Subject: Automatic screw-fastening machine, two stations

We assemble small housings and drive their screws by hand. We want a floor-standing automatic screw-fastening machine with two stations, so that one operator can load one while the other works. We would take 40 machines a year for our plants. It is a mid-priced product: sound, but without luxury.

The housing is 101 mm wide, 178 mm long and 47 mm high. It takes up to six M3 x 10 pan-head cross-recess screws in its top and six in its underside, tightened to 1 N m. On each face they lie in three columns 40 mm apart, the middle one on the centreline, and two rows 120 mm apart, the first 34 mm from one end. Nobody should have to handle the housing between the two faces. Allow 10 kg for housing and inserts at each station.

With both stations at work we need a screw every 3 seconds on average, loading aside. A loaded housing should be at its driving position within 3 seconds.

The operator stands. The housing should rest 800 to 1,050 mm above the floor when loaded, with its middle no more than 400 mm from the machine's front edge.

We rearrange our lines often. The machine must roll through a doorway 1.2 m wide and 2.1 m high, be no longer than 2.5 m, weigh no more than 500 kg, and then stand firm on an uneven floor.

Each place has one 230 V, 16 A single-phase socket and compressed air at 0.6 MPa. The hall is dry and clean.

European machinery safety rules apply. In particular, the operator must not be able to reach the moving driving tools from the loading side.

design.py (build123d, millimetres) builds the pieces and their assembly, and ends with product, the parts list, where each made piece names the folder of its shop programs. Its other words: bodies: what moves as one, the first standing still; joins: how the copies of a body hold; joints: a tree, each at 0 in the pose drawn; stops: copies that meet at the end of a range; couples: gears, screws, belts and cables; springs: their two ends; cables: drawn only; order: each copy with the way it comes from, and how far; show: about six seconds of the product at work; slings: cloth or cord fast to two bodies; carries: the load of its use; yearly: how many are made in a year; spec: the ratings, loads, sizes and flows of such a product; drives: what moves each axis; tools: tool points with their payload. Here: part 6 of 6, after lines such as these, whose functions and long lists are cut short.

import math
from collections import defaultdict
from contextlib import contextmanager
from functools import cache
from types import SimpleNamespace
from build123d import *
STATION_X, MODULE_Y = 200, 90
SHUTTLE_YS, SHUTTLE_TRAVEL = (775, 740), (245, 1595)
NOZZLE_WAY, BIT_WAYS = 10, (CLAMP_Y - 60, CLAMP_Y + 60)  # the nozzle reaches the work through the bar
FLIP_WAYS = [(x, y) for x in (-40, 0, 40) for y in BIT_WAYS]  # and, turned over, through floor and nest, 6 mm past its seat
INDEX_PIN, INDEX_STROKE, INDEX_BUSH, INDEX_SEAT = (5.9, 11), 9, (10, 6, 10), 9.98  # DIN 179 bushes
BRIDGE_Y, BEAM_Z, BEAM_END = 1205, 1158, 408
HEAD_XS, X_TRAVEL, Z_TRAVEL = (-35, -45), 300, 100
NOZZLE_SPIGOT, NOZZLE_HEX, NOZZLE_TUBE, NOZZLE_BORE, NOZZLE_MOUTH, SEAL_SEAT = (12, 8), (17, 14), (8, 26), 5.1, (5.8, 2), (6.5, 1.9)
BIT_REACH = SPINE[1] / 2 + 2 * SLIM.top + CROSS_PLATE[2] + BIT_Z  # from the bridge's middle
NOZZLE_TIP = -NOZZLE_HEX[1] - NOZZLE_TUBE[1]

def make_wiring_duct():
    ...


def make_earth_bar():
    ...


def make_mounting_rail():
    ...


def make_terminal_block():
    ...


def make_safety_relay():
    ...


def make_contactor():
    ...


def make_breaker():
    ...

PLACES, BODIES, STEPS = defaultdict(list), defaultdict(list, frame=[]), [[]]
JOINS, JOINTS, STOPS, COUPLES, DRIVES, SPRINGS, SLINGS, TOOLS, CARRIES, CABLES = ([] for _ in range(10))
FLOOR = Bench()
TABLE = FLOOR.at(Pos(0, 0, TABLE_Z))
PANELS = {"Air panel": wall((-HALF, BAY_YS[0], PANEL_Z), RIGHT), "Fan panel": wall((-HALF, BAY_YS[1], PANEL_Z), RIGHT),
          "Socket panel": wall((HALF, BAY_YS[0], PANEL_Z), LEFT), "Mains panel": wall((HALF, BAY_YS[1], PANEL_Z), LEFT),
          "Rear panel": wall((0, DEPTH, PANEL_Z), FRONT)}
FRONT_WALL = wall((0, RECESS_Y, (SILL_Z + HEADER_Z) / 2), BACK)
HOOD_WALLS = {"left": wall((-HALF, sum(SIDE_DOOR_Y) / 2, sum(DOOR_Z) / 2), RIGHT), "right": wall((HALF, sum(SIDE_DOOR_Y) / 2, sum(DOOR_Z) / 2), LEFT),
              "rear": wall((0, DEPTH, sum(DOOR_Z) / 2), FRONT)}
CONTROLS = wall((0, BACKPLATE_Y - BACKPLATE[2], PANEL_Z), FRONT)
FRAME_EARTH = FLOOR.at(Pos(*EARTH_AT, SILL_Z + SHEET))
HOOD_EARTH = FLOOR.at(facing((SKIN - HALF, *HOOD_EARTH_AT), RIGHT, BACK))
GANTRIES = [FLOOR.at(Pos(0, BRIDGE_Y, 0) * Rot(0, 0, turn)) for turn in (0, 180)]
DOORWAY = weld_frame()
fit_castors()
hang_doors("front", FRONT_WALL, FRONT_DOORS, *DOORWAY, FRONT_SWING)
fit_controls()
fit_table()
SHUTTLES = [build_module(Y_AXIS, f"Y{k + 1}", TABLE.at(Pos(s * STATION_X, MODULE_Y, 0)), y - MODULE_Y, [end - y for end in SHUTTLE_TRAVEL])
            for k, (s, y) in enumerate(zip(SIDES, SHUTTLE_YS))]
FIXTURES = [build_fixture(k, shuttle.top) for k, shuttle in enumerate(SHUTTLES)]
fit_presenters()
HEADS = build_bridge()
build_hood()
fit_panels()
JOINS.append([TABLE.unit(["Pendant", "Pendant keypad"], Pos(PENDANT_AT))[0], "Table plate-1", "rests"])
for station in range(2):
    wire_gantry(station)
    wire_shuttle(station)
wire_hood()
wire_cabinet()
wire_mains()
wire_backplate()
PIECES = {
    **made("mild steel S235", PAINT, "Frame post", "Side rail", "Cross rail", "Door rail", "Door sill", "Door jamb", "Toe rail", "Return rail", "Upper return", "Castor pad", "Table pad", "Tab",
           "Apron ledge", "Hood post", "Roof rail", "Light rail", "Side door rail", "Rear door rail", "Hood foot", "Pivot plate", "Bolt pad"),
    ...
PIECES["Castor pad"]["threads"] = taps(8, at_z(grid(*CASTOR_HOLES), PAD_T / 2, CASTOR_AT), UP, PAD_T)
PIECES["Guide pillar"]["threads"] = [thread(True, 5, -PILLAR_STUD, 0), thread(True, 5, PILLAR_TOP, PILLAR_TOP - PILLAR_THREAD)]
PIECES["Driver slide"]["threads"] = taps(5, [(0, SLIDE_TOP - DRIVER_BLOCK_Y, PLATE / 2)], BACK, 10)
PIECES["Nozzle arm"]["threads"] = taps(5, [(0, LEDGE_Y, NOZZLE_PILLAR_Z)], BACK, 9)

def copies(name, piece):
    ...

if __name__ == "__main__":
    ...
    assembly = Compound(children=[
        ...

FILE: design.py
        *copies("Wiring duct", make_wiring_duct()),  # Wiring duct
        *copies("Earth bar", make_earth_bar()),  # Earth bar
        *copies("Mounting rail", make_mounting_rail()),  # Mounting rail
        *copies("Terminal block", make_terminal_block()),  # Terminal block
        *copies("Safety relay", make_safety_relay()),  # Safety relay
        *copies("Contactor", make_contactor()),  # Contactor
        *copies("Breaker", make_breaker()),  # Breaker
    ])

# One cycle: both shuttles run in, and each head lifts a screw from its presenter and drives it; the fixtures turn over and lock, and take a second screw.
PICK, DRIVE, DRIVE_OVER = -48.5, -62, -85  # over a presenter the controller lowers a head no further than PICK


def both(**moves):
    """The same move at both stations; X is the head's distance from the middle."""
    return {f"{name}{' ' * name.islower()}{k + 1}": to - HEAD_XS[k] * (name == "X") for name, to in moves.items() for k in range(2)}


product = {
    "name": "Two-station screw-fastening machine",
    "yearly": 40,
    "pieces": PIECES,
    "bodies": BODIES,
    "joins": JOINS,  # screws, set screws and pillars that ride on an axis also get threadlocker, which is not listed
    "joints": JOINTS,
    "stops": STOPS,
    "couples": COUPLES,
    "drives": DRIVES,
    "tools": TOOLS,
    "springs": SPRINGS,
    "slings": SLINGS,
    # Rails: 230 V 16 A, from the cord through isolator, breaker and filter to the terminal block; on the backplate in single cores of 2.5 mm2.
    #   230 V switched, 13 A at most, from two contactors in series, in two loops of four drives.
    #   24 V 6.5 A, from the power supply; the loads come to 5.5 A. 24 V safe, 2 A, from the safety relay to the interface board.
    #   Air 0.6 MPa, from the regulator through the dump valve to the valve manifold.
    # Earth: the cord's core has a stud of its own on the welded mains panel; from the next stud a wire runs to the earth bar, and from there
    #   one to each drive, driver controller, filter, supply, frame, table, hood and button panel. Each door and lift-out panel has a strap.
    # Y, X and Z motors with their encoders: one servo drive each (2.8 A, 8.5 A peak), by a 9 mm hybrid cable with 0.5 mm2 cores and earth.
    # Z brakes, 24 V 0.3 A: channels 1 and 2 of the interface board, by a pair in that cable. Valve coils, 0.1 A: channels 3 to 10.
    # Screwdrivers with encoder and torque sensor: one driver controller each, by a 9 mm cable with an earth core, through the X chain.
    #   That core earths the driver and, by its flange screws, the shelf; the cores of a cable are drawn as one
    # Home sensors, reed and vacuum switches: inputs of the motion controller, by 3 mm leads; presenters, lamp and pendant by 5 mm cables.
    # Stop button, door switches, light curtain, zone switches and the five buttons: inputs of the safety relay, which reports them to the controller.
    #   Curtain: the drives stay powered, stop in 20 ms and lose their torque; 50 ms in all, or 100 mm of a hand's way against 121. The safe 24 V drops:
    #   the brakes close, the pivots are vented on both sides, the plungers spring out, and the ejectors keep their screws. The red button resets.
    #   Stop button and doors: the same, and both contactors and the dump valve drop.
    #   A Y drive has torque only while its zone switch sees the shuttle under the hood, or both green buttons are held (ISO 13851)
    # Fans and light bar: straight from the power supply, by two-core leads.
    "cables": CABLES,
    "order": STEPS[0],
    "carries": CARRIES,
    "show": [
        {"move": {"Y1": BRIDGE_Y - BIT_REACH - BIT_WAYS[1] - SHUTTLE_YS[0], "Y2": BRIDGE_Y + BIT_REACH - BIT_WAYS[1] - SHUTTLE_YS[1], **both(X=0, presenter=90)}, "seconds": 2},
        {"move": both(Z=PICK, spindle=180), "seconds": 0.4},
        {"move": both(Z=0), "seconds": 0.4},
        {"move": both(X=-STATION_X, presenter=180), "seconds": 0.4},
        {"move": both(Z=DRIVE, spindle=1440), "seconds": 0.6},
        {"move": both(Z=0, index=INDEX_STROKE), "seconds": 0.5},
        {"move": both(pivot=180, X=0), "seconds": 1.5},
        {"move": both(Z=PICK, spindle=1620, index=0), "seconds": 0.4},
        {"move": both(Z=0), "seconds": 0.4},
        {"move": both(X=FLIP_WAYS[0][0] - STATION_X, presenter=270), "seconds": 0.5},
        {"move": both(Z=DRIVE_OVER, spindle=2880), "seconds": 0.7},
        {"move": both(Z=0, index=INDEX_STROKE), "seconds": 0.7},
        {"move": {**both(pivot=0), "X1": 0, "X2": 0, "Y1": SHUTTLE_TRAVEL[0] - SHUTTLE_YS[0], "Y2": 0}, "seconds": 2},
        {"move": {**both(index=0), "Y1": 0}, "seconds": 1.4},
    ],
    "spec": {"grams": 380000,
             "volts": 230, "watts": 1500,  # the estimated draw at work; all motors at their rating would take 2,200 W
             "flows": [{"of": "air", "bar": 0.8, "in": head.nose.point((0, 0, NOZZLE_TIP + 1)), "out": head.nose.point((NOZZLE_HEX[0] / 2 + 16, 0, -NOZZLE_HEX[1] / 2))}
                       for head in HEADS]},  # the suction that lifts a screw
}
